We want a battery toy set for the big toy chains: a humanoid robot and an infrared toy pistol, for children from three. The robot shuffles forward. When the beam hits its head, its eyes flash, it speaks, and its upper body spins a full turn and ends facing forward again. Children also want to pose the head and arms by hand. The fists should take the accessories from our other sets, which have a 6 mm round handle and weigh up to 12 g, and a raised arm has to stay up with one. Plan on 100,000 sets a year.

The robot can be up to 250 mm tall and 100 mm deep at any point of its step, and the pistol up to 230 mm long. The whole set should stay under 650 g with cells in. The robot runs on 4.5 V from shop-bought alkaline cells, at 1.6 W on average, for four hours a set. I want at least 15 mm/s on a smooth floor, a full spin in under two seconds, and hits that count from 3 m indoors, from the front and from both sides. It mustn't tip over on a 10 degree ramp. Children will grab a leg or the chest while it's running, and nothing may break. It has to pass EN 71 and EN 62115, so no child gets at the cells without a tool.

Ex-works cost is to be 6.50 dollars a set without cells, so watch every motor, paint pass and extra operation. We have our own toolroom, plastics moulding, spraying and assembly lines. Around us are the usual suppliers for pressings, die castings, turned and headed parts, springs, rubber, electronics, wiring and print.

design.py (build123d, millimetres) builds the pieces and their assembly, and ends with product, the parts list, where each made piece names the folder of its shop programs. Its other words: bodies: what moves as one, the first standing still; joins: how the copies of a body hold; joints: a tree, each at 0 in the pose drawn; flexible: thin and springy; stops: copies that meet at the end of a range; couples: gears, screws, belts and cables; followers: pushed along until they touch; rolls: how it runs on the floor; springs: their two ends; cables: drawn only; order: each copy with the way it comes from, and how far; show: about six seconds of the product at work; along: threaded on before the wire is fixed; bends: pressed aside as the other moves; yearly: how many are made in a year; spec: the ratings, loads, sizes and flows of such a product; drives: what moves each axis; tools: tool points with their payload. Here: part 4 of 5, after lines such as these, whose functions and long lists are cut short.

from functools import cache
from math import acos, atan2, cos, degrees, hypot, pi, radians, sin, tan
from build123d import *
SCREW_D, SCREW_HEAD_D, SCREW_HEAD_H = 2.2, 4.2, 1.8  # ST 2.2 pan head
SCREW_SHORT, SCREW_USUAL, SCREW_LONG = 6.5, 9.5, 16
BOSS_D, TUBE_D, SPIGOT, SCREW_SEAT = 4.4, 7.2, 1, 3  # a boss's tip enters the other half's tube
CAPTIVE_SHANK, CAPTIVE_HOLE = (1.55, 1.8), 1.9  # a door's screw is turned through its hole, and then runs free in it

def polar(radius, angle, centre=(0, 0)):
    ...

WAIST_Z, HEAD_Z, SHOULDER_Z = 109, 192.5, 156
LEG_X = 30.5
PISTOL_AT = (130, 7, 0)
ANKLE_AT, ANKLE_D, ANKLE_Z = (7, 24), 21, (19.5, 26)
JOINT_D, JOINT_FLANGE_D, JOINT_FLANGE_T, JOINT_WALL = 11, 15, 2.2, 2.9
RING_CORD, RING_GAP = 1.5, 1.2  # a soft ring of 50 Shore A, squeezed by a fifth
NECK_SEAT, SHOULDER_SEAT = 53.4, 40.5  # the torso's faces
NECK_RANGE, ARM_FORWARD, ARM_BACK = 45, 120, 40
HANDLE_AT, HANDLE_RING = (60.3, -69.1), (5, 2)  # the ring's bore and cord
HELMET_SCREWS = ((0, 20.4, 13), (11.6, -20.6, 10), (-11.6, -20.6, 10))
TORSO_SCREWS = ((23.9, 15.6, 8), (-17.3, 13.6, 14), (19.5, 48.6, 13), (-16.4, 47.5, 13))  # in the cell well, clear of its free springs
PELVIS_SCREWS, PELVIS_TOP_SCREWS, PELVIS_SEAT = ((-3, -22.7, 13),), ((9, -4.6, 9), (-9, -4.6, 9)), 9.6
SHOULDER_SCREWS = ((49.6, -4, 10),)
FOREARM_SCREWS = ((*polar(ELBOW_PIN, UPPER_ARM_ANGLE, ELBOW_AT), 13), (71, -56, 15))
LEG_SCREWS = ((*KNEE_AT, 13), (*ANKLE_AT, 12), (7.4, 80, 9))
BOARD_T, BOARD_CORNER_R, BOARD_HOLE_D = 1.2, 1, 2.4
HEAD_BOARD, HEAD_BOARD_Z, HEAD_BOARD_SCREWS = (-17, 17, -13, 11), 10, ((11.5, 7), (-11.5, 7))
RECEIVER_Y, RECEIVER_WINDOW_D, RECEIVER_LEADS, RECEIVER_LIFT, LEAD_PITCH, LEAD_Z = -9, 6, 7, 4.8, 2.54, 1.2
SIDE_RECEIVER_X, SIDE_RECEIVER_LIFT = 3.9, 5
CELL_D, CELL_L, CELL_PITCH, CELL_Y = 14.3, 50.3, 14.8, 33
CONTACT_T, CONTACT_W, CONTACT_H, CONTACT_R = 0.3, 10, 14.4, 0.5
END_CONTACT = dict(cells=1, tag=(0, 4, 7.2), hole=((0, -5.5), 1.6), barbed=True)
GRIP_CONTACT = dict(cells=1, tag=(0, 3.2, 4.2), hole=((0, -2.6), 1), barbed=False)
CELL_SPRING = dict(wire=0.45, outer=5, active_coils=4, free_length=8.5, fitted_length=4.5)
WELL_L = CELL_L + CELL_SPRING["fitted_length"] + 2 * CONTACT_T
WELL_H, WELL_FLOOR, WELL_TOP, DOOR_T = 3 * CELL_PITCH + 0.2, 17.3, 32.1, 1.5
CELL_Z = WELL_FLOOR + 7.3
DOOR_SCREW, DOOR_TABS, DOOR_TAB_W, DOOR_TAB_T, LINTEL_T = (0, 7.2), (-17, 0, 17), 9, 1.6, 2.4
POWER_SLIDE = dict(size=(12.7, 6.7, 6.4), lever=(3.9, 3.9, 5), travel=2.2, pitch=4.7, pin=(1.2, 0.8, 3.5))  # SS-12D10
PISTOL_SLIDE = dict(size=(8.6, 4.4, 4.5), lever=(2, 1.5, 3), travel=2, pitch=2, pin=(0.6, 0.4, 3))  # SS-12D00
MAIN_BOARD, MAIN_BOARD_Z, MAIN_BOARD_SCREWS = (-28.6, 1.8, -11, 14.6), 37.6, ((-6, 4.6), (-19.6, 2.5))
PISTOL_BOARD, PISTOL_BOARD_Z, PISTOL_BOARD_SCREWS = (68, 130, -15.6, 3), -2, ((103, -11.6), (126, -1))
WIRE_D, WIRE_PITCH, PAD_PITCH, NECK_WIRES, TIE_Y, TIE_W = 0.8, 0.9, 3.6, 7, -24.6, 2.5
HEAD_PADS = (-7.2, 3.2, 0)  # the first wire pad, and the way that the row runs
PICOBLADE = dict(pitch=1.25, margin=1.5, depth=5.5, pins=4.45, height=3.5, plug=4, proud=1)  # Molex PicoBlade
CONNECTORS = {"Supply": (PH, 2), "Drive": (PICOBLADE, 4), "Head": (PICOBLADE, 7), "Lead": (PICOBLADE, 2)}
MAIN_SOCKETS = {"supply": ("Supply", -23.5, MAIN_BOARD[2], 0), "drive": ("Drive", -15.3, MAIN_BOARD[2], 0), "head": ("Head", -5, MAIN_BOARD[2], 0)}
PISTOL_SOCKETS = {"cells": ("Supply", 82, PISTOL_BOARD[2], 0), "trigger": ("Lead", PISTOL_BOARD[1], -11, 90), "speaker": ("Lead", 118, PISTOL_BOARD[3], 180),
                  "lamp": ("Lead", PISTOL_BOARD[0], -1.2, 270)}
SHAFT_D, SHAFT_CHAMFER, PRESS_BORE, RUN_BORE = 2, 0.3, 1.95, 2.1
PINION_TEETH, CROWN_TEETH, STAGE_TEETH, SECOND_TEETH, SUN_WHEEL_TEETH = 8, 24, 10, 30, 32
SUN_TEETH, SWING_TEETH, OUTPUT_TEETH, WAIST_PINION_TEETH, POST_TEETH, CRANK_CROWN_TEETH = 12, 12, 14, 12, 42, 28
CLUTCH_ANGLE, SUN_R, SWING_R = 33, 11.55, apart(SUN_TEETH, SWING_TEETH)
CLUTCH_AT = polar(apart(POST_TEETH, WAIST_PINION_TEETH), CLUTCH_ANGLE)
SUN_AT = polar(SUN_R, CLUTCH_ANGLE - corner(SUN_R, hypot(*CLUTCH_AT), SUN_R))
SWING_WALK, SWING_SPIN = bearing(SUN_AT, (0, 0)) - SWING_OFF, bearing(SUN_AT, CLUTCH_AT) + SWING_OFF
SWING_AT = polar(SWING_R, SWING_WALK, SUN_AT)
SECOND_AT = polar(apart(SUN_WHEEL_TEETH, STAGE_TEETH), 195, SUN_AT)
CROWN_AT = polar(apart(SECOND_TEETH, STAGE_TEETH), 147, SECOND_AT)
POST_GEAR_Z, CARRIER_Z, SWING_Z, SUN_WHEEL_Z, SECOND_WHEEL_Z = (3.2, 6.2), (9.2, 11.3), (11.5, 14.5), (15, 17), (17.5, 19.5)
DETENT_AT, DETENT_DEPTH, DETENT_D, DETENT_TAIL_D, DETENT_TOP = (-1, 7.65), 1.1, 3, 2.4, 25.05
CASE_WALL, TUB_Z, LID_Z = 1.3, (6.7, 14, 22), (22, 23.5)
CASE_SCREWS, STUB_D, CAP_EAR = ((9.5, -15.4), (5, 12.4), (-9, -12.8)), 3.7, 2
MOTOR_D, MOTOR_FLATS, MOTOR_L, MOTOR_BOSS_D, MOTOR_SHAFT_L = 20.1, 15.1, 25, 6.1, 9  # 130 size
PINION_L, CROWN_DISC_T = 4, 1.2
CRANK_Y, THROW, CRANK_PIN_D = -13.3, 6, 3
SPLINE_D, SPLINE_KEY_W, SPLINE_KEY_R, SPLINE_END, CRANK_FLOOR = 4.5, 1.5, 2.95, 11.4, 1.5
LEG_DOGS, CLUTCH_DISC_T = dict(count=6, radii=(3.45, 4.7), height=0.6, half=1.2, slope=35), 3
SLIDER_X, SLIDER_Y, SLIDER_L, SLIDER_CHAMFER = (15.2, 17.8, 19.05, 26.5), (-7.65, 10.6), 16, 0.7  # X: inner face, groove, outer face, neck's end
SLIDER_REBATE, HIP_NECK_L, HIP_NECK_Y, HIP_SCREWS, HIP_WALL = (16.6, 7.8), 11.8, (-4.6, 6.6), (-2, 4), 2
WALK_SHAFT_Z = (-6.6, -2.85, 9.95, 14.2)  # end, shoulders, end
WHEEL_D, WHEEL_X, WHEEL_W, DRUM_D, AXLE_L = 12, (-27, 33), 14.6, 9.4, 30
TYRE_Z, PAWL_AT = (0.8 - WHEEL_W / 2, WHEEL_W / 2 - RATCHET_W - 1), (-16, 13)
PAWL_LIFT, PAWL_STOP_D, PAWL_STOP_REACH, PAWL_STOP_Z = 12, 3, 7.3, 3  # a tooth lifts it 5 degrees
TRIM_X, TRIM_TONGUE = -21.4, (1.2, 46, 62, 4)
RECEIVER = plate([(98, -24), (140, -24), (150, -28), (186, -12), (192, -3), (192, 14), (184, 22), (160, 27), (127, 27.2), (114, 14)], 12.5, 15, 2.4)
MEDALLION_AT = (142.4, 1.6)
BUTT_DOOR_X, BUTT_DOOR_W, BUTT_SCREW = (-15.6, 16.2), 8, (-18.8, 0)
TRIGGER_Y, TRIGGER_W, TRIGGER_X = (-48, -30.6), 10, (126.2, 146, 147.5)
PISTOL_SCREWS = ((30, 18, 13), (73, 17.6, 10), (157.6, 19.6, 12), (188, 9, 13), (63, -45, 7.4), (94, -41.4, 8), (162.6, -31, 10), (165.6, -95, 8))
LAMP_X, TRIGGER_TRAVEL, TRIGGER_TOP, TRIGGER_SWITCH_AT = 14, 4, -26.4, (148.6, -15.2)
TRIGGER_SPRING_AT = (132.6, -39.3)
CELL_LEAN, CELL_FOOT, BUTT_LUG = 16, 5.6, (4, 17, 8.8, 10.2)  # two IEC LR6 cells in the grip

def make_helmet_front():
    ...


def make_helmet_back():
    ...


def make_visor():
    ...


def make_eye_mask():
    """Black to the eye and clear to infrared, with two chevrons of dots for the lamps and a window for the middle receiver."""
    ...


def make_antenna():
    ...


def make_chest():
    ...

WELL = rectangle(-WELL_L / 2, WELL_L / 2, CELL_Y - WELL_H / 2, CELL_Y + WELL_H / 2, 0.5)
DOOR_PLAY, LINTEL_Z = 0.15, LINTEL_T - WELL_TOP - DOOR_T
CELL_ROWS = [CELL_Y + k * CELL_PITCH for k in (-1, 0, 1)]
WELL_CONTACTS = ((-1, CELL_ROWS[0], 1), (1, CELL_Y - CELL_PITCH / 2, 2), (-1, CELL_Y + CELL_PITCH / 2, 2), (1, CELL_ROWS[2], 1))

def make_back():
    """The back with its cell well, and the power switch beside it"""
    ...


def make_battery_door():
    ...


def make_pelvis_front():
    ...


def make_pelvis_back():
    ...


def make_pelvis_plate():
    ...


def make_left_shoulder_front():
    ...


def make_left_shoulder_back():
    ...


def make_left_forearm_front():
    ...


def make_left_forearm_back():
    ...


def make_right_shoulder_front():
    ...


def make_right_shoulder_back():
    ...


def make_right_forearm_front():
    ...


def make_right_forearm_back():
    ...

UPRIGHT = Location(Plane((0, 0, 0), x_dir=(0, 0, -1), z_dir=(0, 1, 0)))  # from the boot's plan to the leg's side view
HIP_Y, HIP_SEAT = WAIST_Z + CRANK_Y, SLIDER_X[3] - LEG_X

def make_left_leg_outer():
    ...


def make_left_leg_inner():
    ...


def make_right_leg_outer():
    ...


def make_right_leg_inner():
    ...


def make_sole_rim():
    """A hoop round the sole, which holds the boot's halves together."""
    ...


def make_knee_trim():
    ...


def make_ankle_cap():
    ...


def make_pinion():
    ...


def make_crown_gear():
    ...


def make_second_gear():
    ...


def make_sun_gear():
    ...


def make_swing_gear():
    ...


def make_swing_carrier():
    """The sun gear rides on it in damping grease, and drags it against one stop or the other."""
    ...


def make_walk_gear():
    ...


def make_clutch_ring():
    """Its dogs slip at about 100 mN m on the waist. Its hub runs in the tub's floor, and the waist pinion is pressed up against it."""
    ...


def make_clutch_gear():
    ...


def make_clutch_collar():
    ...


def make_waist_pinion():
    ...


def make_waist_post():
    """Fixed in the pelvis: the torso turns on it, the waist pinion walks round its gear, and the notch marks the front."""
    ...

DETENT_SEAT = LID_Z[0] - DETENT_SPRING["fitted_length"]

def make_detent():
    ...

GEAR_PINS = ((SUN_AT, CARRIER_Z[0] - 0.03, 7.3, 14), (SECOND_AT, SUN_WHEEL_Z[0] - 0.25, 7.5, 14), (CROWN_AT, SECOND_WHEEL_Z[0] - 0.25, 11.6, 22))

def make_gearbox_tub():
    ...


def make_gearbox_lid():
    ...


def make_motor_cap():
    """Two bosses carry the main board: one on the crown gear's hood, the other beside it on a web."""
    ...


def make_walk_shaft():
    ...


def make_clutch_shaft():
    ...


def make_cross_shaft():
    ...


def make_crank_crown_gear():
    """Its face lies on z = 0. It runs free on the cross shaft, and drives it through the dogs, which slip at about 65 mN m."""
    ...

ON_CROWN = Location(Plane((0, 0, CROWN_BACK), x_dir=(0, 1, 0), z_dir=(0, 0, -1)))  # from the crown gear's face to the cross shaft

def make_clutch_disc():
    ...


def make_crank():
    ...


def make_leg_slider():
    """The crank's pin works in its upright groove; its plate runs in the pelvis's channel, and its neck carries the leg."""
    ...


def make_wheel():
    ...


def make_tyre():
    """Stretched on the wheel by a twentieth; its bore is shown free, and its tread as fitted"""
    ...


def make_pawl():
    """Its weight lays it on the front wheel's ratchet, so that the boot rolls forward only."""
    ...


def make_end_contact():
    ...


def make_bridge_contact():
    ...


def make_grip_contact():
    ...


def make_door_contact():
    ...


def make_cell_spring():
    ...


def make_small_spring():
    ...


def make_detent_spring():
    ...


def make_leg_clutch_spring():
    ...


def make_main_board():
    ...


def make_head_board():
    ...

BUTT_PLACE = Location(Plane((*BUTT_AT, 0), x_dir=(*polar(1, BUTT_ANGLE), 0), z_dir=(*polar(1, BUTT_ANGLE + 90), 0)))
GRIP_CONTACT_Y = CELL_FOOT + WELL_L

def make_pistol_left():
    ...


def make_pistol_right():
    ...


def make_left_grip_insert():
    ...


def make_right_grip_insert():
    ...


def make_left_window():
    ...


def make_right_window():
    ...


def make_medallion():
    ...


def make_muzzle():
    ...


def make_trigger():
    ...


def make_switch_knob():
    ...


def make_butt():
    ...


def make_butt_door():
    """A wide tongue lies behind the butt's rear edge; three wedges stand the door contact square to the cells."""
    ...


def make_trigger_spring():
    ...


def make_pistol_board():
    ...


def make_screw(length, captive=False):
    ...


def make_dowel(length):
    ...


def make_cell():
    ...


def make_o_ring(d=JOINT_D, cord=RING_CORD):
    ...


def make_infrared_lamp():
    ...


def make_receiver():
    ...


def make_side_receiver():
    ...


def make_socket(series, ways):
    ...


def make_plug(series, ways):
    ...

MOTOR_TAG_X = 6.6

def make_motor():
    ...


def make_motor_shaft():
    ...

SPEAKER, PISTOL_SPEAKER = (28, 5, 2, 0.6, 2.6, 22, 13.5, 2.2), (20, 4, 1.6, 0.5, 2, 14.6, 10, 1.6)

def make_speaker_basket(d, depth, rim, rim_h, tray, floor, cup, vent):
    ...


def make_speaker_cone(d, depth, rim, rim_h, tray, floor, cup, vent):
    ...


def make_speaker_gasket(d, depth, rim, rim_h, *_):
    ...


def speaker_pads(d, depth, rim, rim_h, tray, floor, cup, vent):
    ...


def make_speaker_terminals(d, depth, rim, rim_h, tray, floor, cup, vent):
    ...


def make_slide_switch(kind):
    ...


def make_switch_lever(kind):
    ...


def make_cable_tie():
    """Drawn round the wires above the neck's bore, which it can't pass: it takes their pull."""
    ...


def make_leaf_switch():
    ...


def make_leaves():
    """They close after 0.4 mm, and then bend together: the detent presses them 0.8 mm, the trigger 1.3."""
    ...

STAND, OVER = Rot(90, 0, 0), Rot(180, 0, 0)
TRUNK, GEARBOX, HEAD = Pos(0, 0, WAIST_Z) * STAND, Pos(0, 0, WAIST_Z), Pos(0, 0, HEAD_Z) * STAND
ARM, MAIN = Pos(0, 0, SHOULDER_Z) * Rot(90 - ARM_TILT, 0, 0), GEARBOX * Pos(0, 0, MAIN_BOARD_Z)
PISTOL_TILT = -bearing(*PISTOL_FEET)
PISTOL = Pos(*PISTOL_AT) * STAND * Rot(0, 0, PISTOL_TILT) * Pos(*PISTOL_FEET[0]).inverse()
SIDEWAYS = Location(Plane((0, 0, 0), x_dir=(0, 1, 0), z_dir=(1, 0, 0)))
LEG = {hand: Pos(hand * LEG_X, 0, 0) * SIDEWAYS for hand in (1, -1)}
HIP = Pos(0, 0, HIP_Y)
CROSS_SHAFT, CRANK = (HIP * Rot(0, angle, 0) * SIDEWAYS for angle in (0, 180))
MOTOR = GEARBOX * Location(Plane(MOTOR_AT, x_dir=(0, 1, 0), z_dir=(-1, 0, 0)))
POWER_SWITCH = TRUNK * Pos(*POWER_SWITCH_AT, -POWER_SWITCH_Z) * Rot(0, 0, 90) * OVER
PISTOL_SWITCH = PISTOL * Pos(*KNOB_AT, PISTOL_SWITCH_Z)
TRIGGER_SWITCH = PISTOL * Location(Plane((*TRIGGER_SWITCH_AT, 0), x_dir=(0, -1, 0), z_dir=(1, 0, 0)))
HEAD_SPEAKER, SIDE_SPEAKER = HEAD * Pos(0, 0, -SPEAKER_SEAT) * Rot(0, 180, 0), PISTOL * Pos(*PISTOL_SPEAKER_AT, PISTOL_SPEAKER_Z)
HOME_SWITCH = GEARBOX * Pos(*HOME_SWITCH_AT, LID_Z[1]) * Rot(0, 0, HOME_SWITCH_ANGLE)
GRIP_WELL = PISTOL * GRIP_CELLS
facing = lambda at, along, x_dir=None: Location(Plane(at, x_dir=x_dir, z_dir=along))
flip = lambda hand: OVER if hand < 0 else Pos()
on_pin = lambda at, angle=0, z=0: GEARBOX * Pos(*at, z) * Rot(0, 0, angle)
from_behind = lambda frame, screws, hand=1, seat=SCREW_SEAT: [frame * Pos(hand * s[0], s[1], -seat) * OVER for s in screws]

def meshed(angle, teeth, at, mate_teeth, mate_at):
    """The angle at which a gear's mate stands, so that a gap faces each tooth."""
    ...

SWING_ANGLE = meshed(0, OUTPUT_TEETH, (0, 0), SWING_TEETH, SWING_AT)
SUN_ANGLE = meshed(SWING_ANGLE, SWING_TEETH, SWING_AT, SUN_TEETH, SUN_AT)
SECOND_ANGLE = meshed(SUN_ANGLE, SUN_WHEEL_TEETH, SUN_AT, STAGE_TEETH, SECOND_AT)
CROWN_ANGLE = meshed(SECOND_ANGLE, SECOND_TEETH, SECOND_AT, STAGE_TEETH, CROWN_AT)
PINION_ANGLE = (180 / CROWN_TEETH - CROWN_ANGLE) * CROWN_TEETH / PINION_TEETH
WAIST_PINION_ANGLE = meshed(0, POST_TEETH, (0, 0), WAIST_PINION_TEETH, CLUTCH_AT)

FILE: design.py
CLUTCH_GEAR_ANGLE = meshed(SWING_ANGLE, SWING_TEETH, polar(SWING_R, SWING_SPIN, SUN_AT), OUTPUT_TEETH, CLUTCH_AT)

# Where each cell's minus end meets its contact, looking along the cell
MINUS_ENDS = [TRUNK * facing((way * (CONTACT_T - WELL_L / 2), y, -CELL_Z), (way, 0, 0)) for y, way in zip(CELL_ROWS, (1, -1, 1))]
MINUS_ENDS += [GRIP_WELL * facing((-CELL_PITCH / 2, CELL_FOOT + CONTACT_T, 0), (0, 1, 0)),
               GRIP_WELL * facing((CELL_PITCH / 2, GRIP_CONTACT_Y - CONTACT_T, 0), (0, -1, 0))]
well_contacts = lambda cells: [TRUNK * facing((end * (WELL_L / 2 - CONTACT_T), y, -WELL_FLOOR), (end, 0, 0), (0, -end, 0)) for end, y, count in WELL_CONTACTS
                               if count == cells]
END_CONTACTS, BRIDGE_CONTACTS = well_contacts(1), well_contacts(2)
GRIP_CONTACTS = [GRIP_WELL * facing((x, GRIP_CONTACT_Y, CONTACT_H / 2), (0, -1, 0), (-1, 0, 0)) for x in (-CELL_PITCH / 2, CELL_PITCH / 2)]
ON_HEAD_BOARD = HEAD * Pos(0, RECEIVER_Y, HEAD_BOARD_Z + BOARD_T)
# Each socket's kind and place
SOCKETS = {name: (kind, board_place * Pos(x, y, BOARD_T) * Rot(0, 0, angle))
           for board_place, sockets in ((MAIN, MAIN_SOCKETS), (PISTOL * Pos(0, 0, PISTOL_BOARD_Z), PISTOL_SOCKETS)) for name, (kind, x, y, angle) in sockets.items()}
sockets_of = lambda wanted: [place for kind, place in SOCKETS.values() if kind == wanted]
RING_OFF = JOINT_WALL + RING_GAP / 2
O_RINGS = [Pos(0, 0, WAIST_Z + NECK_SEAT - RING_OFF), *(facing((hand * (SHOULDER_SEAT - RING_OFF), 0, SHOULDER_Z), (1, 0, 0)) for hand in (1, -1))]

# Screws by what they hold
USUAL_SCREWS = {"helmet": from_behind(HEAD, HELMET_SCREWS), "torso": from_behind(TRUNK, TORSO_SCREWS), "pelvis": from_behind(TRUNK, PELVIS_SCREWS),
                "pistol": from_behind(PISTOL, PISTOL_SCREWS),
                "gearbox": [on_pin(at, 0, LID_Z[1] + CAP_EAR) for at in CASE_SCREWS], "crank": [CRANK * Pos(0, 0, SPLINE_END + CRANK_FLOOR)]}
SHORT_SCREWS = {"head board": from_behind(HEAD, HEAD_BOARD_SCREWS, 1, -HEAD_BOARD_Z), "main board": [MAIN * Pos(*at, BOARD_T) for at in MAIN_BOARD_SCREWS],
                "pistol board": [PISTOL * Pos(*at, PISTOL_BOARD_Z + BOARD_T) for at in PISTOL_BOARD_SCREWS]}
DOOR_SCREWS = from_behind(TRUNK, [DOOR_SCREW], 1, WELL_TOP + DOOR_T) + from_behind(PISTOL * BUTT_PLACE, [BUTT_SCREW], 1, 0)
HANDS = {"left": 1, "right": -1}
for name, hand in HANDS.items():
    USUAL_SCREWS[name + " shoulder"], USUAL_SCREWS[name + " forearm"] = from_behind(ARM, SHOULDER_SCREWS, hand), from_behind(ARM, FOREARM_SCREWS, hand)
    USUAL_SCREWS[name + " leg"] = [LEG[hand] * Pos(*s[:2], hand * SCREW_SEAT) * flip(hand) for s in LEG_SCREWS]
    USUAL_SCREWS[name + " hip"] = [LEG[hand] * Pos(0, HIP_Y + y, hand * (HIP_SEAT + HIP_WALL)) * flip(hand) for y in HIP_SCREWS]


def screws(what):
    """The names of the screws that hold it."""
    name, kind = ("Screw", USUAL_SCREWS) if what in USUAL_SCREWS else ("Short screw", SHORT_SCREWS)
    owners = [owner for owner, places in kind.items() for _ in places]
    return [f"{name}-{k + 1}" for k, owner in enumerate(owners) if owner == what]


if __name__ == "__main__":
    screw, short_screw, long_screw = (make_screw(length) for length in (SCREW_USUAL, SCREW_SHORT, SCREW_LONG))
    antenna, pinion, slider, medallion = make_antenna(), make_pinion(), make_leg_slider(), make_medallion()
    sole_rim, knee_trim, ankle_cap, wheel, tyre, pawl = make_sole_rim(), make_knee_trim(), make_ankle_cap(), make_wheel(), make_tyre(), make_pawl()
    axle, gear_pin, o_ring, cell, cell_spring = make_dowel(AXLE_L), make_dowel(GEAR_PINS[0][3]), make_o_ring(), make_cell(), make_cell_spring()
    end_contact, bridge_contact, grip_contact, side_receiver = make_end_contact(), make_bridge_contact(), make_grip_contact(), make_side_receiver()
    socket, plug = ({kind: make(*size) for kind, size in CONNECTORS.items()} for make in (make_socket, make_plug))
    door_screw, leaf_switch, leaves, handle_ring = make_screw(SCREW_SHORT, True), make_leaf_switch(), make_leaves(), make_o_ring(*HANDLE_RING)
    assembly = Compound(children=[
        TRUNK * make_pelvis_front(),  # Pelvis front-1
        TRUNK * make_pelvis_back(),  # Pelvis back-1
        TRUNK * make_pelvis_plate(),  # Pelvis plate-1
        TRUNK * make_chest(),  # Chest-1
        TRUNK * make_back(),  # Back-1
        TRUNK * make_battery_door(),  # Battery door-1
        HEAD * make_helmet_front(),  # Helmet front-1
        HEAD * make_helmet_back(),  # Helmet back-1
        HEAD * make_visor(),  # Visor-1
        HEAD * make_eye_mask(),  # Eye mask-1
        *[HEAD * Rot(0, angle, 0) * antenna for angle in (0, 180)],  # Antenna
        ARM * make_left_shoulder_front(),  # Left shoulder front-1
        ARM * make_left_shoulder_back(),  # Left shoulder back-1
        ARM * make_left_forearm_front(),  # Left forearm front-1
        ARM * make_left_forearm_back(),  # Left forearm back-1
        ARM * make_right_shoulder_front(),  # Right shoulder front-1
        ARM * make_right_shoulder_back(),  # Right shoulder back-1
        ARM * make_right_forearm_front(),  # Right forearm front-1
        ARM * make_right_forearm_back(),  # Right forearm back-1
        *[place * o_ring for place in O_RINGS],  # Friction ring
        *[ARM * Pos(hand * HANDLE_AT[0], HANDLE_AT[1]) * handle_ring for hand in (1, -1)],  # Handle ring
        LEG[1] * make_left_leg_outer(),  # Left leg outer-1
        LEG[1] * make_left_leg_inner(),  # Left leg inner-1
        LEG[-1] * make_right_leg_outer(),  # Right leg outer-1
        LEG[-1] * make_right_leg_inner(),  # Right leg inner-1
        *[place * UPRIGHT * sole_rim for place in LEG.values()],  # Sole rim
        *[Pos(hand * LEG_X, TRIM_X, 0) * STAND * knee_trim for hand in LEG],  # Knee trim
        *[place * Pos(*ANKLE_AT, side * ANKLE_Z[0]) * flip(side) * ankle_cap for place in LEG.values() for side in (1, -1)],  # Ankle cap
        *[place * Pos(x, WHEEL_D / 2) * wheel for place in LEG.values() for x in WHEEL_X],  # Wheel
        *[place * Pos(x, WHEEL_D / 2) * tyre for place in LEG.values() for x in WHEEL_X],  # Tyre
        *[place * Pos(*at, -AXLE_L / 2) * axle for place in LEG.values() for at in (*((x, WHEEL_D / 2) for x in WHEEL_X), PAWL_AT)],  # Axle
        *[place * Pos(*PAWL_AT) * pawl for place in LEG.values()],  # Pawl
        *[HIP * Rot(0, 0, angle) * SIDEWAYS * slider for angle in (0, 180)],  # Leg slider
        CRANK * make_crank(),  # Crank-1
        CROSS_SHAFT * make_cross_shaft(),  # Cross shaft-1
        CROSS_SHAFT * ON_CROWN * make_crank_crown_gear(),  # Crank crown gear-1
        CROSS_SHAFT * ON_CROWN * make_clutch_disc(),  # Clutch disc-1
        CROSS_SHAFT * ON_CROWN * Pos(0, 0, CLUTCH_DISC_T) * make_leg_clutch_spring(),  # Leg clutch spring-1
        GEARBOX * make_waist_post(),  # Waist post-1
        GEARBOX * make_gearbox_tub(),  # Gearbox tub-1
        GEARBOX * make_gearbox_lid(),  # Gearbox lid-1
        GEARBOX * make_motor_cap(),  # Motor cap-1
        MOTOR * make_motor(),  # Motor-1
        MOTOR * make_motor_shaft(),  # Motor shaft-1
        MOTOR * Pos(0, 0, MOTOR_SHAFT_L - PINION_L - 1.4) * Rot(0, 0, PINION_ANGLE) * pinion,  # Pinion-1
        on_pin((0, 0), 180 / PINION_TEETH, WALK_SHAFT_Z[1] - PINION_L) * pinion,  # Pinion-2
        on_pin(CROWN_AT, CROWN_ANGLE) * make_crown_gear(),  # Crown gear-1
        on_pin(SECOND_AT, SECOND_ANGLE) * make_second_gear(),  # Second gear-1
        on_pin(SUN_AT, SUN_ANGLE) * make_sun_gear(),  # Sun gear-1
        on_pin(SUN_AT, SWING_WALK) * make_swing_carrier(),  # Swing carrier-1
        on_pin(SWING_AT, SWING_ANGLE) * make_swing_gear(),  # Swing gear-1
        GEARBOX * make_walk_gear(),  # Walk gear-1
        GEARBOX * make_walk_shaft(),  # Walk shaft-1
        on_pin(CLUTCH_AT) * make_clutch_shaft(),  # Clutch shaft-1
        on_pin(CLUTCH_AT, WAIST_PINION_ANGLE) * make_waist_pinion(),  # Waist pinion-1
        on_pin(CLUTCH_AT, CLUTCH_GEAR_ANGLE) * make_clutch_ring(),  # Clutch ring-1
        on_pin(CLUTCH_AT, CLUTCH_GEAR_ANGLE) * make_clutch_gear(),  # Clutch gear-1
        on_pin(CLUTCH_AT) * make_clutch_collar(),  # Clutch collar-1
        on_pin(DETENT_AT) * make_detent(),  # Detent-1
        on_pin(CLUTCH_AT, 0, SWING_Z[1]) * make_small_spring(),  # Small spring-1
        on_pin(DETENT_AT, 0, DETENT_SEAT) * make_detent_spring(),  # Detent spring-1
        *[on_pin(at, 0, foot) * gear_pin for at, _, foot, _ in GEAR_PINS[:2]],  # Gear pin
        on_pin(CROWN_AT, 0, GEAR_PINS[2][2]) * make_dowel(GEAR_PINS[2][3]),  # Crown pin-1
        *[place * leaf_switch for place in (HOME_SWITCH, TRIGGER_SWITCH)],  # Leaf switch
        *[place * leaves for place in (HOME_SWITCH, TRIGGER_SWITCH)],  # Leaf switch leaves
        MAIN * make_main_board(),  # Main board-1
        HEAD * Pos(0, 0, HEAD_BOARD_Z) * make_head_board(),  # Head board-1
        ON_HEAD_BOARD * Pos(0, 0, RECEIVER_LIFT) * make_receiver(),  # Infrared receiver-1
        *[ON_HEAD_BOARD * facing((hand * SIDE_RECEIVER_X, 0, SIDE_RECEIVER_LIFT), (hand, 0, 0), (0, -hand, 0)) * side_receiver for hand in (1, -1)],  # Side receiver
        *[place * socket["Supply"] for place in sockets_of("Supply")],  # Supply socket
        *[place * plug["Supply"] for place in sockets_of("Supply")],  # Supply plug
        *[place * socket["Lead"] for place in sockets_of("Lead")],  # Lead socket
        *[place * plug["Lead"] for place in sockets_of("Lead")],  # Lead plug
        SOCKETS["drive"][1] * socket["Drive"],  # Drive socket-1
        SOCKETS["drive"][1] * plug["Drive"],  # Drive plug-1
        SOCKETS["head"][1] * socket["Head"],  # Head socket-1
        SOCKETS["head"][1] * plug["Head"],  # Head plug-1
        HEAD * Pos(0, TIE_Y) * STAND * make_cable_tie(),  # Cable tie-1
        HEAD_SPEAKER * make_speaker_basket(*SPEAKER),  # Speaker-1
        HEAD_SPEAKER * make_speaker_cone(*SPEAKER),  # Speaker cone-1
        HEAD_SPEAKER * make_speaker_gasket(*SPEAKER),  # Speaker gasket-1
        HEAD_SPEAKER * make_speaker_terminals(*SPEAKER),  # Speaker terminals-1
        POWER_SWITCH * make_slide_switch(POWER_SLIDE),  # Power switch-1
        POWER_SWITCH * make_switch_lever(POWER_SLIDE),  # Power switch lever-1
        PISTOL_SWITCH * make_slide_switch(PISTOL_SLIDE),  # Pistol switch-1
        PISTOL_SWITCH * make_switch_lever(PISTOL_SLIDE),  # Pistol switch lever-1
        *[place * end_contact for place in END_CONTACTS],  # End contact
        *[place * bridge_contact for place in BRIDGE_CONTACTS],  # Bridge contact
        *[place * grip_contact for place in GRIP_CONTACTS],  # Grip contact
        GRIP_WELL * facing((0, CELL_FOOT, CONTACT_H / 2), (0, 1, 0), (1, 0, 0)) * make_door_contact(),  # Door contact-1
        *[place * cell_spring for place in MINUS_ENDS],  # Cell spring
        *[place * Pos(0, 0, CELL_SPRING["fitted_length"]) * cell for place in MINUS_ENDS],  # Cell
        PISTOL * make_pistol_left(),  # Pistol left-1
        PISTOL * make_pistol_right(),  # Pistol right-1
        PISTOL * make_left_grip_insert(),  # Left grip insert-1
        PISTOL * make_right_grip_insert(),  # Right grip insert-1
        PISTOL * make_left_window(),  # Left window-1
        PISTOL * make_right_window(),  # Right window-1
        *[PISTOL * Pos(*MEDALLION_AT, side * RECEIVER["depth"]) * Rot(0, 90 - 90 * side, 0) * medallion for side in (1, -1)],  # Medallion
        PISTOL * make_muzzle(),  # Muzzle-1
        PISTOL * facing((LAMP_X + 1, 0, 0), (-1, 0, 0), (0, 1, 0)) * make_infrared_lamp(),  # Infrared lamp-1
        PISTOL * make_trigger(),  # Trigger-1
        PISTOL * facing((*TRIGGER_SPRING_AT, 0), (1, 0, 0)) * make_trigger_spring(),  # Trigger spring-1
        PISTOL_SWITCH * Pos(-PISTOL_SLIDE["travel"] / 2, 0, 0.03) * make_switch_knob(),  # Switch knob-1
        PISTOL * BUTT_PLACE * make_butt(),  # Butt-1
        PISTOL * BUTT_PLACE * make_butt_door(),  # Butt door-1
        PISTOL * Pos(0, 0, PISTOL_BOARD_Z) * make_pistol_board(),  # Pistol board-1
        SIDE_SPEAKER * make_speaker_basket(*PISTOL_SPEAKER),  # Pistol speaker-1
        SIDE_SPEAKER * make_speaker_cone(*PISTOL_SPEAKER),  # Pistol speaker cone-1
        SIDE_SPEAKER * make_speaker_gasket(*PISTOL_SPEAKER),  # Pistol speaker gasket-1
        SIDE_SPEAKER * make_speaker_terminals(*PISTOL_SPEAKER),  # Pistol speaker terminals-1
        *[place * screw for places in USUAL_SCREWS.values() for place in places],  # Screw
        *[place * short_screw for places in SHORT_SCREWS.values() for place in places],  # Short screw
        *[place * door_screw for place in DOOR_SCREWS],  # Door screw
        *[place * long_screw for place in from_behind(TRUNK, PELVIS_TOP_SCREWS, 1, PELVIS_SEAT)],  # Long screw
    ])


# ---------------------------------------------------------------- wires
def wire(colour, *stretches):
    """A 28 AWG wire through stretches of (body, frame, points in that frame)."""
    points = [(body, (frame * Pos(*at)).position) for body, frame, *places in stretches for at in places]
    steps = [(b[1] - a[1]).normalized() for a, b in zip(points, points[1:])]
    headings = [steps[0], steps[0], *((a + b).normalized() for a, b in zip(steps[1:-2], steps[2:-1])), steps[-1], steps[-1]]
    return {"d": WIRE_D, "finish": f"{colour} plastic", "through": [[body, list(at), list(heading)] for (body, at), heading in zip(points, headings)]}


def to_head_pad(k):
    x, y = polar(k * PAD_PITCH, HEAD_PADS[2], HEAD_PADS[:2])
    return "head", HEAD, (x, y, HEAD_BOARD_Z - 2), (x, y, HEAD_BOARD_Z)


def to_plug(name, k):
    kind, place = SOCKETS[name]
    series, ways = CONNECTORS[kind]
    x, y, z = (k - (ways - 1) / 2) * series["pitch"], -series["proud"], series["height"] / 2
    return "torso" if name in MAIN_SOCKETS else "pistol", place, (x, y - 2, z), (x, y, z)


def to_speaker(body, frame, size, k):
    x, y, z = speaker_pads(*size)[k]
    return body, frame, (x, y, z - 2.2), (x, y, z - 0.2)


def from_grip_tag(k):
    y = GRIP_CONTACT["hole"][0][1] + 1
    return "pistol", GRIP_CONTACTS[k], (0, y, 0), (0, y, -1)


def from_well_tag(k):
    y = -END_CONTACT["tag"][2]
    return "torso", END_CONTACTS[k], (0, y, CONTACT_T / 2), (0, y - 1, CONTACT_T / 2)


def from_switch(body, place, kind, k):
    x, z = k * kind["pitch"], -kind["size"][2] - kind["pin"][2]
    return body, place, (x, 0, z), (x, 0, z - 1)


def leaving(stretch):
    return *stretch[:2], *stretch[:1:-1]


in_torso = lambda *points: ("torso", TRUNK, *points)
in_head = lambda *points: ("head", HEAD, *points)
in_pistol = lambda *points: ("pistol", PISTOL, *points)
leaf_tag = lambda body, place, y: (body, place, (-5.5, y, 2.1), (-6.3, y, 2.1))
power_pin = lambda k: from_switch("torso", POWER_SWITCH, POWER_SLIDE, k)
pistol_pin = lambda k: from_switch("pistol", PISTOL_SWITCH, PISTOL_SLIDE, k)


def through_neck(k):
    """Seven wires side by side: a loop behind the chest, to plug them in by and for the neck to turn, then up its bore and through the cable tie."""
    x = (k - NECK_WIRES // 2) * WIRE_PITCH
    loop = in_torso((1.35 * x - 4.6, 42, 17.4), (1.25 * x - 3.4, 44.8, 16), (1.1 * x - 1.4, 44.6, 8), (x, 45.4, 0.8))
    return leaving(to_plug("head", k)), loop, in_head((x, TIE_Y - TIE_W, 0), (x, TIE_Y + TIE_W, 0))


# Back, gearbox and head are wired on the bench, each to a plug of its own. So is the pistol's left half, whose speaker lead has a loop to lay it beside by.
cables = [
    wire("red", from_well_tag(1), in_torso((26, 44.4, -7), (17, 42.4, -9), (-8, 43, -11), (-25, 42.8, -9), (-30.8, 40.4, -5.4), (-33.2, 38.6, -5.6)),
         leaving(power_pin(0))),
    wire("red", power_pin(1), in_torso((-32.2, 42.8, -5.4), (-30.8, 42, 0), (-30, 41.2, 10), (-28.4, 41, 16.4), (-25.6, 41.2, 17.4)), to_plug("supply", 0)),
    wire("black", from_well_tag(0), in_torso((-27.4, 21.4, -5.4), (-29.4, 29, 2), (-29, 35, 12), (-26, 37.6, 18), (-23, 40.2, 18)), to_plug("supply", 1)),
    *(wire(colour, ("torso", MOTOR, (x, -1, -MOTOR_L - 2.6), (x, -7, -MOTOR_L - 2.6)),
           in_torso((28, 42 + k, z), (18, 41.4, 14.6 - 1.4 * k), (2, 37 - 1.2 * k, 15), (-10 - k, 36.4 - 1.2 * k, 17 + k), (-13.2 - 1.3 * k, 39, 17.4 + k)), to_plug("drive", 3 - k))
      for k, (colour, x, z) in enumerate((("orange", -MOTOR_TAG_X, 8), ("blue", MOTOR_TAG_X, -2)))),
    *(wire("yellow", leaf_tag("torso", HOME_SWITCH, y),
           in_torso((-22.6, 26, -12.4 - y), (-24.4 - y / 2, 26.6, -4.6), (-23 - y / 2, 29, 9), (-19.6 - y / 2, 33.4, 16.6), (-17 - 0.6 * y, 38.6, 17.4)),
           to_plug("drive", k)) for k, y in enumerate((1, -1))),
    *(wire(colour, *through_neck(k), in_head(((k - 2) * 2.4, -6, 1), ((k - 2) * 3.4, 2.4, 4.4)), to_head_pad(k))
      for k, colour in enumerate(("yellow", "red", "green", "black", "yellow"))),
    *(wire("white", *through_neck(5 + k), in_head((2.7 * k, -14, -2.4), (2.7 * k - 1.2, -9.6, -7.6)), to_speaker("head", HEAD_SPEAKER, SPEAKER, 1 - k)) for k in (0, 1)),
    wire("red", from_grip_tag(0),
         in_pistol((154, -47, 8.8), (159.6, -43, 6.6), (166.6, -32, 6), (167.6, -21, 6), (164, -8, 5), (148, -7, 8), (112, -19, 5.6), (80, -26.6, 5.6), (50, -33, 0.6),
                   (45, -40.4, -3.2), (45, -44, -5.4)),
         leaving(pistol_pin(0))),
    wire("red", pistol_pin(1), in_pistol((47, -44, -5.4), (47, -40.4, -3.2), (52.4, -33.6, -0.6), (70, -25.6, 1), (79, -23, 1.6)), to_plug("cells", 0)),
    wire("black", from_grip_tag(1),
         in_pistol((165.6, -39, 9.4), (168.6, -28, 7.4), (168.6, -20, 6.4), (165, -7, 5), (148, -6, 8), (112, -17.4, 5.6), (92, -22.6, 2.6), (85, -23, 1.6)),
         to_plug("cells", 1)),
    *(wire("green", leaf_tag("pistol", TRIGGER_SWITCH, y), in_pistol((146, -4.6, -y), (140, -8.6 + 2 * k, 1)), to_plug("trigger", k)) for k, y in enumerate((1, -1))),
    *(wire("white", leaving(to_speaker("pistol", SIDE_SPEAKER, PISTOL_SPEAKER, k)),
           in_pistol((166, 4 - 2 * k, 2.8), (140, 12 - 2 * k, 4), (104, 14, 4 - 1.2 * k), (90, 10.6, 3 - 1.2 * k), (102, 7, 2.2 - 1.2 * k), (115.6, 10 - 1.2 * k, 2 - k)), to_plug("speaker", k))
      for k in (0, 1)),
    *(wire(colour, in_pistol((LAMP_X + 5, y, 0), (LAMP_X + 7, y, 0), (44, y, 3), (58, y / 2 - 1.2, 1.4)), to_plug("lamp", k))
      for k, (colour, y) in enumerate((("blue", 1.27), ("orange", -1.27)))),
]

# ---------------------------------------------------------------- product
def made(material, finish, *names):
    return {name: {"folder": name.lower().replace(" ", "_"), "material": material, "finish": finish} for name in names}


def speaker_parts(name):
    return [name, f"{name} cone", f"{name} gasket", f"{name} terminals"]


def speaker(name, size, grams):
    kinds = ({"material": "zinc steel", "finish": "zinc steel"}, {"material": "paper or polyester film", "finish": "black", "flexible": True},
             {"material": "grey board", "finish": "grey"},
             {"material": "epoxy board with solder pads", "finish": "green"})
    return {part: {"bought": f"small loudspeaker {size[0]} x {size[1]}, 8 ohm, 0.5 W", **kind, "grams": mass}
            for part, kind, mass in zip(speaker_parts(name), kinds, grams)}


def one(*names):
    return [name if name[-1].isdigit() else name + "-1" for name in names]


def spot(place, *at):
    return list((place * Pos(*at)).position)


def way(place, *along):
    return list((place * Pos(*along)).position - place.position)


def put(names, toward=None, travel=30, **more):
    names = [n if n[0] == "@" else one(n)[0] for n in ([names] if isinstance(names, str) else names)]
    return {"put": names, **({"from": list(toward), "travel": travel} if toward else {}), **more}


def hinge(name, on, moves, at, axis, **more):
    return {"name": name, "type": "hinge", "on": on, "moves": moves, "at": list(at), "axis": list(axis), **more}


def slide(name, on, moves, at, axis, travel, **more):
    return {"name": name, "type": "slide", "on": on, "moves": moves, "at": list(at), "axis": list(axis), "range": travel, **more}


def joined(how, *pairs):
    return [[*one(a, b), how] for a, b in pairs]


def couple(follows, drive, ratio, follower, driver, **more):
    return {"follows": follows, "drive": drive, "ratio": ratio, "between": one(follower, driver), **more}


UP, BELOW, FRONT, REAR, LEFT, RIGHT = (0, 0, 1), (0, 0, -1), (0, -1, 0), (0, 1, 0), (1, 0, 0), (-1, 0, 0)
ARM_FRONT, ARM_REAR, BUTT_OUT = way(ARM, 0, 0, 1), way(ARM, 0, 0, -1), way(PISTOL * BUTT_PLACE, 0, 0, -1)
MOTOR_NAME = "small brushed DC motor 130, 6 V, 12500 rpm, suppressed by 100 nF across its tags"

SWITCH_NAME, PISTOL_SWITCH_NAME = "slide switch SS-12D10, SPDT, 2 A 125 V, 2.2 mm travel", "slide switch SS-12D00, SPDT, 0.5 A 50 V, 2 mm travel"
RECEIVER_NAME = "infrared receiver module TSOP38238, 38 kHz, 2.5 to 5.5 V"
CONNECTOR_NAMES = {"Supply": ("JST PH header S2B-PH-K, 2 ways, 2 A", "JST PH plug PHR-2 with crimp contacts, 2 A", 0.2),
                   **{kind: (f"Molex PicoBlade header 53048, {ways} ways, 1 A", f"Molex PicoBlade plug 51021 with crimp contacts, {ways} ways, 1 A", 0.03 * ways)
                      for kind, (series, ways) in CONNECTORS.items() if series is PICOBLADE}}
LEAF_NAME = "leaf switch, normally open, 0.5 A 16 V"
FIST, BREECH, AIM_HEIGHT = (61, -68.6, 4), way(PISTOL, 1, 0, 0), 114


def connector(name, part):
    """The copy's name of a socket or of its plug."""
    kind = SOCKETS[name][0]
    return f"{kind} {part}-{[other for other in SOCKETS if SOCKETS[other][0] == kind].index(name) + 1}"


def board_steps(name, sockets, top):
    return {"group": name.lower(), "steps": [put(name), put([connector(socket_name, "socket") for socket_name in sockets], top)]}


def plug_in(name):
    place = SOCKETS[name][1]
    return put(connector(name, "plug"), FRONT, 20) if name in MAIN_SOCKETS else put(connector(name, "plug"), path=[way(place, 0, -6, 0), way(place, 0, 0, 30)])


def leg_parts(name, k):
    """What is made ready on the bench: the wheels, and the inner half with its ankle cap."""
    side, inward = name.capitalize(), (-HANDS[name], 0, 0)
    return [*({"group": f"wheel {n}", "steps": [put(f"Wheel-{n}"), put(f"Tyre-{n}", RIGHT)]} for n in (2 * k - 1, 2 * k)),
            {"group": f"{name} leg inner", "steps": [put(f"{side} leg inner"), put(f"Ankle cap-{k + 1}", inward)]}]


def leg_steps(name, k):
    """A leg is built on its slider, once the pelvis is closed."""
    hand, side = HANDS[name], name.capitalize()
    out = (hand, 0, 0)
    steps = [put(f"@{name} leg inner", out, 40), put(screws(f"{name} hip"), out), put([f"Axle-{3 * k - n}" for n in (2, 1, 0)], out, 40)]
    steps += [put(piece, out, 40) for piece in (f"@wheel {2 * k - 1}", f"@wheel {2 * k}", f"Pawl-{k}")[::hand]]  # the ratchets lie on the left of both boots
    steps += [put(f"{side} leg outer", out, 40), put(screws(f"{name} leg"), out, 40)]
    return steps + [put(f"Sole rim-{k}", BELOW), put(f"Knee trim-{k}", FRONT), put(f"Ankle cap-{3 * k - 2}", out)]


def arm_steps(name, k):
    side = name.capitalize()
    return {"group": f"{name} arm", "steps": [put(f"{side} shoulder front"), put(f"{side} shoulder back", ARM_REAR), put(screws(f"{name} shoulder"), ARM_REAR),
                                              put(f"{side} forearm front", ARM_FRONT),
                                             put(f"Handle ring-{k}", ARM_REAR), put(f"{side} forearm back", ARM_REAR), put(screws(f"{name} forearm"), ARM_REAR),
                                             put(f"Friction ring-{k + 1}", in_place="opened")]}


def sprung(contact_name, k):
    return {"group": f"contact {k}", "steps": [put(contact_name), put(f"Cell spring-{k}", way(MINUS_ENDS[k - 1], 0, 0, 1))]}


SPRUNG_CONTACTS = ("End contact-1", "Bridge contact-1", "Bridge contact-2", "Door contact-1", "Grip contact-2")
bodies = {
    "pelvis": one("Pelvis front", "Pelvis back", "Pelvis plate", "Waist post"),
    "torso": one("Chest", "Back", "Battery door", "Gearbox tub", "Gearbox lid", "Motor cap", "Motor", "Gear pin-1", "Gear pin-2", "Crown pin", "Detent spring",
                 "Leaf switch-1", "Leaf switch leaves-1", "Main board", *(connector(name, part) for name in MAIN_SOCKETS for part in ("socket", "plug")),
                 "Power switch-1", "End contact-1", "End contact-2", "Bridge contact-1", "Bridge contact-2",
                 *(f"{name}-{k}" for name in ("Cell", "Cell spring") for k in (1, 2, 3)))
             + screws("torso") + screws("gearbox") + screws("main board") + ["Door screw-1"],
    "head": one("Helmet front", "Helmet back", "Visor", "Eye mask", "Antenna-1", "Antenna-2", "Head board", "Infrared receiver", "Side receiver-1", "Side receiver-2",
                *speaker_parts("Speaker"), "Cable tie", "Friction ring-1") + screws("helmet") + screws("head board"),
    "crank": one("Cross shaft", "Crank crown gear", "Clutch disc", "Leg clutch spring", "Crank") + screws("crank"),
    "walk shaft": one("Walk shaft", "Walk gear", "Pinion-2"),
    "clutch": one("Clutch shaft", "Waist pinion", "Clutch ring", "Clutch gear", "Clutch collar", "Small spring-1"),
    "rotor": one("Motor shaft", "Pinion-1"),
    **{name.lower(): one(name) for name in ("Crown gear", "Second gear", "Sun gear", "Swing carrier", "Swing gear", "Detent", "Trigger")},
    "power lever": one("Power switch lever-1"),
    "pistol slider": one("Pistol switch lever", "Switch knob"),
}
bodies["pistol"] = one("Pistol left", "Pistol right", "Left grip insert", "Right grip insert", "Left window", "Right window", "Medallion-1", "Medallion-2", "Muzzle",
                       "Infrared lamp", "Trigger spring", "Leaf switch-2", "Leaf switch leaves-2", "Pistol switch", "Butt", "Butt door", "Pistol board",
                       *(connector(name, part) for name in PISTOL_SOCKETS for part in ("socket", "plug")), *speaker_parts("Pistol speaker"), "Grip contact-1",
                       "Grip contact-2", "Door contact", "Cell-4", "Cell-5", "Cell spring-4",
                       "Cell spring-5") + screws("pistol") + screws("pistol board") + ["Door screw-2"]
joints = [
    hinge("waist", "pelvis", "torso", (0, 0, WAIST_Z), UP),
    hinge("walk", "pelvis", "crank", (0, 0, HIP_Y), LEFT),
    hinge("neck", "torso", "head", (0, 0, WAIST_Z + NECK_SEAT), UP, range=[-NECK_RANGE, NECK_RANGE], holds_by=one("Friction ring-1", "Chest")),
    hinge("walk shaft", "pelvis", "walk shaft", (0, 0, WAIST_Z), UP),
    # The drag of the sun gear swings the carrier over, and the teeth's force then keeps it on its stop
    hinge("swing", "torso", "swing carrier", spot(GEARBOX, *SUN_AT, CARRIER_Z[0]), UP, range=[SWING_SPIN - SWING_WALK, 0], holds_by="load"),
    hinge("swing gear", "swing carrier", "swing gear", spot(GEARBOX, *SWING_AT, SWING_Z[0]), UP),
    *(hinge(name, "torso", name, spot(GEARBOX, *at, SUN_WHEEL_Z[1]), UP)
      for name, at in (("sun gear", SUN_AT), ("second gear", SECOND_AT), ("crown gear", CROWN_AT), ("clutch", CLUTCH_AT))),
    hinge("rotor", "torso", "rotor", MOTOR.position, LEFT),
    slide("detent", "torso", "detent", spot(GEARBOX, *DETENT_AT, 10), UP, [0, DETENT_DEPTH + 0.1]),
    slide("power switch", "torso", "power lever", POWER_SWITCH.position, UP, [0, POWER_SLIDE["travel"]]),
    {**slide("pick up", "pelvis", "pistol", PISTOL_AT, UP, {"slide": [0, AIM_HEIGHT], "turn": [0, PISTOL_TILT]}), "type": "turn-slide", "about": list(REAR),
     "loose": True},
    slide("trigger", "pistol", "trigger", spot(PISTOL, TRIGGER_X[1], TRIGGER_SPRING_AT[1], 0), BREECH, [0, TRIGGER_TRAVEL]),
    slide("pistol switch", "pistol", "pistol slider", PISTOL_SWITCH.position, BREECH, [0, PISTOL_SLIDE["travel"]]),
]
joins = joined("press", ("Pinion-1", "Motor shaft"), ("Pinion-2", "Walk shaft"), ("Walk gear", "Walk shaft"),
               ("Waist pinion", "Clutch shaft"), ("Clutch ring", "Clutch shaft"), ("Clutch collar", "Clutch shaft"), ("Gear pin-1", "Gearbox tub"),
               ("Gear pin-2", "Gearbox tub"), ("Crown pin", "Gearbox tub"),
               *((f"Tyre-{k}", f"Wheel-{k}") for k in range(1, 5)), *((connector(name, "plug"), connector(name, "socket")) for name in SOCKETS))
joins += joined("snap", *((f"{kind} contact-{k}", "Back") for kind in ("End", "Bridge") for k in (1, 2)))
joins += joined("glue", ("Pelvis plate", "Pelvis front"), ("Speaker gasket", "Helmet back"), ("Power switch-1", "Back"), ("Pistol switch", "Pistol right"),
                ("Leaf switch-1", "Gearbox lid"), ("Leaf switch-2", "Pistol right"), ("Pistol speaker gasket", "Pistol left"),
                ("Infrared lamp", "Muzzle"), ("Left window", "Pistol left"), ("Right window", "Pistol right"), ("Medallion-1", "Pistol left"),
                ("Medallion-2", "Pistol right"),
                ("Left grip insert", "Pistol left"), ("Right grip insert", "Pistol right"), ("Door contact", "Butt door"), ("Eye mask", "Visor"),
                ("Visor", "Helmet front"))
joins += joined("solder", *((name, "Head board") for name in ("Infrared receiver", "Side receiver-1", "Side receiver-2")),
                *((connector(name, "socket"), "Main board" if name in MAIN_SOCKETS else "Pistol board") for name in SOCKETS),
                *((f"Cell spring-{k + 1}", name) for k, name in enumerate(SPRUNG_CONTACTS)))
# The swing gear takes the sun gear's turning to the walk gear, or with the motor reversed to the clutch gear and the waist.
followers = [{"joint": joint, "between": one(gear, driver), "pushed": True} for joint, gear, driver in
             (("swing gear", "Swing gear", "Sun gear"), ("walk shaft", "Walk gear", "Swing gear"), ("clutch", "Clutch gear", "Swing gear"))]
WALK_TURN = 360 * OUTPUT_TEETH / SUN_TEETH * CRANK_CROWN_TEETH / PINION_TEETH  # of the sun gear, for one turn of the cranks
WAIST_TURN = 360 * OUTPUT_TEETH / SUN_TEETH * POST_TEETH / WAIST_PINION_TEETH
SWING_OVER = 2 * (SWING_WALK - SWING_SPIN) + 360 / SUN_TEETH
wheels, stops = [], []
for k, (name, hand) in enumerate(HANDS.items(), 1):
    side, inner = name.capitalize(), f"{name.capitalize()} leg inner"
    bodies[f"{name} arm"] = one(*(f"{side} {part} {half}" for part in ("shoulder", "forearm") for half in ("front", "back")),
                                f"Friction ring-{k + 1}", f"Handle ring-{k}") + screws(f"{name} shoulder") + screws(f"{name} forearm")
    bodies[f"{name} leg"] = one(inner, f"{side} leg outer", f"Leg slider-{k}", f"Sole rim-{k}", f"Knee trim-{k}", f"Ankle cap-{2 * k - 1}", f"Ankle cap-{2 * k}",
                                *(f"Axle-{3 * k - n}" for n in range(3))) + screws(f"{name} leg") + screws(f"{name} hip")
    bodies[f"{name} pawl"] = [f"Pawl-{k}"]
    joints += [hinge(f"{name} shoulder", "torso", f"{name} arm", (hand * SHOULDER_SEAT, 0, SHOULDER_Z), RIGHT, range=[-ARM_BACK, ARM_FORWARD],
                     holds_by=one(f"Friction ring-{k + 1}", "Chest")),
               slide(f"{name} leg", "pelvis", f"{name} leg", (hand * SLIDER_X[2], 0, HIP_Y), FRONT, [-THROW, THROW]),
               hinge(f"{name} pawl", f"{name} leg", f"{name} pawl", spot(LEG[hand], *PAWL_AT, 0), LEFT, range=[-PAWL_LIFT, 2])]
    for n, end, x in zip((2 * k - 1, 2 * k), ("front", "rear"), WHEEL_X):
        bodies[f"{name} {end} wheel"] = [f"Wheel-{n}", f"Tyre-{n}"]
        joints.append(hinge(f"{name} {end} wheel", f"{name} leg", f"{name} {end} wheel", spot(LEG[hand], x, WHEEL_D / 2, 0), LEFT))
        wheels.append([f"{name} {end} wheel", f"Tyre-{n}"])
    followers.append({"joint": f"{name} leg", "between": one(f"Leg slider-{k}", "Cross shaft" if hand > 0 else "Crank"), "pushed": True})
    followers.append({"joint": f"{name} pawl", "between": [f"Pawl-{k}", f"Wheel-{2 * k - 1}"], "toward": 1})
    joins += joined("glue", (f"Sole rim-{k}", inner), (f"Knee trim-{k}", inner), (f"Ankle cap-{2 * k - 1}", f"{side} leg {'outer' if hand > 0 else 'inner'}"),
                    (f"Ankle cap-{2 * k}", f"{side} leg {'inner' if hand > 0 else 'outer'}"))
    stops += [{"joint": f"{name} shoulder", "at": at, "between": one(f"{side} shoulder front", shell)} for at, shell in ((-ARM_BACK, "Chest"), (ARM_FORWARD, "Back"))]
    stops.append({"joint": f"{name} pawl", "at": -PAWL_LIFT, "between": one(f"Pawl-{k}", f"{side} leg outer" if hand > 0 else inner)})

order = [
    {"group": "motor", "steps": [put(["Motor", "Motor shaft"]), put("Pinion-1", RIGHT)]},
    {"group": "walk shaft", "steps": [put("Walk shaft"), put("Pinion-2", BELOW)]},
    {"group": "clutch", "steps": [put("Clutch shaft"), put("Clutch ring", BELOW), *(put(name, UP) for name in ("Clutch gear", "Small spring", "Clutch collar"))]},
    board_steps("Main board", MAIN_SOCKETS, UP),
    {"group": "gearbox", "steps": [put("Gearbox tub"), put(["Gear pin-1", "Gear pin-2", "Crown pin"], UP), put("Waist post", BELOW), put("@walk shaft", BELOW),
                                   put("Walk gear", UP), put("@clutch", UP), put("Waist pinion", BELOW),
                                   *(put(name, UP) for name in ("Swing carrier", "Swing gear", "Sun gear", "Second gear", "Detent", "Detent spring", "Gearbox lid",
                                                                "Crown gear", "@motor", "Motor cap", screws("gearbox"), ["Leaf switch-1", "Leaf switch leaves-1"],
                                                                "@main board", screws("main board"))), plug_in("drive")]},
    {"group": "crank", "steps": [put("Cross shaft"),
                                 *(put(name, RIGHT) for name in ("Crank crown gear", "Clutch disc", "Leg clutch spring", "Crank", screws("crank"), "Leg slider-2")),
                                 put("Leg slider-1", LEFT)]},
    *(group for k, name in enumerate(HANDS, 1) for group in (*leg_parts(name, k), arm_steps(name, k))),
    {"group": "helmet back", "steps": [put("Helmet back"), put(speaker_parts("Speaker"), FRONT)]},
    {"group": "head board", "steps": [put("Head board"), put(["Infrared receiver", "Side receiver-1", "Side receiver-2"], FRONT)]},
    {"group": "head", "steps": [put("Helmet front"),
                                *(put(name, REAR) for name in ("Visor", "Eye mask", "@head board", screws("head board"), ["Antenna-1", "Antenna-2"])),
                               put("Cable tie", in_place="tied"), put("@helmet back", REAR), put(screws("helmet"), REAR), put("Friction ring-1", in_place="opened")]},
    *(sprung(name, k) for k, name in enumerate(SPRUNG_CONTACTS, 1)),
    {"group": "back", "steps": [put("Back"), put(["Power switch-1", "Power switch lever-1"], FRONT),
                                *(put(name, REAR) for name in ("@contact 1", "@contact 2", "@contact 3", "End contact-2"))]},
    # The pelvis back lies open side up. The post drops into its seat, then the cross shaft into its journals and the sliders into their channels;
    # the crown gear turns the pinion like a rack as it goes in.
    put("Pelvis back"), put("@gearbox", FRONT, 50), put("@crank", FRONT, 40), put("Pelvis front", FRONT, 50),
    put([*screws("pelvis"), "Long screw-1", "Long screw-2"], REAR), put("Pelvis plate", FRONT),
    *(step for k, name in enumerate(HANDS, 1) for step in leg_steps(name, k)),
    put("@back", REAR, 50), plug_in("supply"), put("@head", FRONT, 70), plug_in("head"), put("@left arm", FRONT, 60), put("@right arm", FRONT, 60),
    put("Chest", FRONT, 60), put(screws("torso"), REAR, 40), put(["Cell-1", "Cell-2", "Cell-3"], REAR),
    put("Battery door", way(TRUNK, 0, -1, -0.7), 20, turn={"at": spot(TRUNK, 0, WELL[2][1] - DOOR_PLAY, -WELL_TOP - DOOR_T), "axis": list(LEFT), "angle": 25}),
    put("Door screw-1", REAR),
    {"group": "muzzle", "steps": [put("Muzzle"), put("Infrared lamp", BREECH, 40)]},
    {"group": "trigger", "steps": [put("Trigger"), put("Trigger spring", BREECH)]},
    {"group": "butt door", "steps": [put("Butt door"), put("@contact 4", way(PISTOL * BUTT_PLACE, 0, 0, 1))]},
    {"group": "pistol left", "steps": [put("Pistol left"), put("Left window", REAR), put(speaker_parts("Pistol speaker"), REAR), put("Medallion-1", FRONT),
                                       put("Left grip insert", FRONT)]},
    board_steps("Pistol board", PISTOL_SOCKETS, FRONT),
    {"group": "pistol", "steps": [
        put("Pistol right"), put("Medallion-2", REAR), put("Right grip insert", REAR),
        *(put(name, FRONT, 40) for name in ("Right window", "@pistol board", screws("pistol board"), ["Leaf switch-2", "Leaf switch leaves-2"],
                                            ["Pistol switch", "Pistol switch lever"], "Switch knob", "@trigger", "@muzzle", "Grip contact-1", "@contact 5", "Butt")),
        *(plug_in(name) for name in PISTOL_SOCKETS), put("@pistol left", FRONT, 40),
        put(screws("pistol"), REAR), put(["Cell-4", "Cell-5"], way(GRIP_WELL, 0, -1, 0), 70),
        put("@butt door", way(PISTOL * BUTT_PLACE, -1, 0, -0.6), 30,
            turn={"at": spot(PISTOL * BUTT_PLACE, BUTT_DOOR_X[1] - DOOR_PLAY, 0, 0), "axis": way(PISTOL * BUTT_PLACE, 0, -1, 0), "angle": 28}),
        put("Door screw-2", BUTT_OUT)]},
    put("@pistol", LEFT),  # only laid beside the robot
]

product = {
    "name": "Infrared target toy robot with toy pistol",
    "yearly": 100000,
    "pieces": {
        **made("ABS", "white plastic", "Pelvis front", "Pelvis back", "Chest", "Back", "Battery door", "Helmet front", "Helmet back", "Left leg outer",
               "Left leg inner", "Right leg outer", "Right leg inner",
               "Pistol left", "Pistol right", "Butt", "Butt door"),
        **made("ABS", "#fa5a1e plastic", "Left shoulder front", "Left shoulder back", "Right shoulder front", "Right shoulder back", "Knee trim", "Ankle cap"),
        **made("ABS", "black plastic", "Left forearm front", "Left forearm back", "Right forearm front", "Right forearm back", "Pelvis plate", "Muzzle",
               "Trigger", "Switch knob", "Left grip insert", "Right grip insert"),
        **made("ABS", "dark grey plastic", "Sole rim"),
        **made("ABS", "silver paint", "Medallion"),
        **made("ABS", "yellow plastic", "Gearbox tub", "Gearbox lid", "Motor cap"),
        **made("PC", "#15121c smoked plastic", "Visor", "Left window", "Right window"),
        **made("PC", "#08070a smoked plastic", "Eye mask"),
        **made("PVC", "dark grey plastic", "Antenna"),
        **made("TPE", "black rubber", "Tyre"),
        **made("acetal (POM)", "white plastic", "Pinion", "Crown gear", "Second gear", "Sun gear", "Swing carrier", "Swing gear", "Walk gear", "Waist pinion",
               "Waist post", "Clutch ring", "Clutch gear", "Clutch collar",
               "Detent", "Cross shaft", "Crank crown gear", "Clutch disc", "Crank", "Leg slider", "Wheel", "Pawl"),
        **made("cold-heading steel C10C", "nickel", "Walk shaft", "Clutch shaft"),
        **made("brass C260", "nickel", "End contact", "Bridge contact", "Grip contact", "Door contact"),
        **made("spring steel", "nickel", "Cell spring"),
        **made("stainless steel 304", "stainless steel", "Small spring", "Detent spring", "Leg clutch spring", "Trigger spring"),
        **made("FR4", "green", "Main board", "Head board", "Pistol board"),
        **{name: {"bought": f"TAPPING {SCREW_D}x{length}"} for name, length in (("Screw", SCREW_USUAL), ("Short screw", SCREW_SHORT), ("Long screw", SCREW_LONG))},
        "Door screw": {"bought": f"captive pan head tapping screw ST {SCREW_D} x {SCREW_SHORT}", "material": "steel", "finish": "zinc steel", "grams": 0.25,
                       "threads": [{"male": True, "d": SCREW_D, "pitch": -0.8, "from": [0, 0, -CAPTIVE_SHANK[1]], "to": [0, 0, -SCREW_SHORT]}]},
        **{name: {"bought": f"ISO2338 {SHAFT_D}x{length}"} for name, length in (("Axle", AXLE_L), ("Gear pin", GEAR_PINS[0][3]), ("Crown pin", GEAR_PINS[2][3]))},
        "Friction ring": {"bought": f"ORING {JOINT_D}x{RING_CORD}"},
        "Handle ring": {"bought": f"ORING {HANDLE_RING[0]}x{HANDLE_RING[1]}"},
        "Cell": {"bought": "CELL AA", "grams": 23},
        "Cable tie": {"bought": "cable tie 2.5 x 100, cut short", "material": "nylon", "finish": "white plastic", "grams": 0.1, "flexible": True},
        "Infrared lamp": {"bought": "LED 5", "finish": "clear"},  # an infrared emitter, 940 nm, in this case
        **{name: {"bought": f"{RECEIVER_NAME}, {leads}", "material": "epoxy", "finish": "black plastic", "grams": 0.2}
           for name, leads in (("Infrared receiver", "leads bent"), ("Side receiver", "leads straight"))},
        **{f"{kind} {part}": {"bought": name, "material": "nylon", "finish": "white plastic", "grams": grams}
           for kind, (*names, grams) in CONNECTOR_NAMES.items() for part, name in zip(("socket", "plug"), names)},
        "Motor": {"bought": MOTOR_NAME, "material": "steel", "finish": "zinc steel", "grams": 16.6},
        "Motor shaft": {"bought": MOTOR_NAME, "material": "steel", "finish": "steel", "grams": 0.3},
        **speaker("Speaker", SPEAKER, (5.2, 0.16, 0.08, 0.03)),
        **speaker("Pistol speaker", PISTOL_SPEAKER, (2.4, 0.08, 0.04, 0.01)),
        "Power switch": {"bought": SWITCH_NAME, "material": "steel", "finish": "zinc steel", "grams": 1.3},
        "Power switch lever": {"bought": SWITCH_NAME, "material": "pom", "finish": "black plastic", "grams": 0.12},
        "Pistol switch": {"bought": PISTOL_SWITCH_NAME, "material": "steel", "finish": "zinc steel", "grams": 0.4},
        "Pistol switch lever": {"bought": PISTOL_SWITCH_NAME, "material": "pom", "finish": "black plastic", "grams": 0.04},
        "Leaf switch": {"bought": LEAF_NAME, "material": "pbt", "finish": "black plastic", "grams": 0.2},
        "Leaf switch leaves": {"bought": LEAF_NAME, "material": "phosphor bronze", "finish": "bronze", "grams": 0.04, "flexible": True},
    },
    "bodies": bodies,
    "joins": joins,
    "joints": joints,
    "couples": [
        couple("walk", "walk shaft", -PINION_TEETH / CRANK_CROWN_TEETH, "Crank crown gear", "Pinion-2"),
        couple("second gear", "sun gear", -SUN_WHEEL_TEETH / STAGE_TEETH, "Second gear", "Sun gear"),
        couple("crown gear", "second gear", -SECOND_TEETH / STAGE_TEETH, "Crown gear", "Second gear"),
        couple("rotor", "crown gear", CROWN_TEETH / PINION_TEETH, "Pinion-1", "Crown gear"),
        couple("waist", "clutch", WAIST_PINION_TEETH / POST_TEETH, "Waist post", "Waist pinion", planet=True),
    ],
    "followers": [*followers, {"joint": "detent", "between": one("Detent", "Waist post"), "toward": -1}],
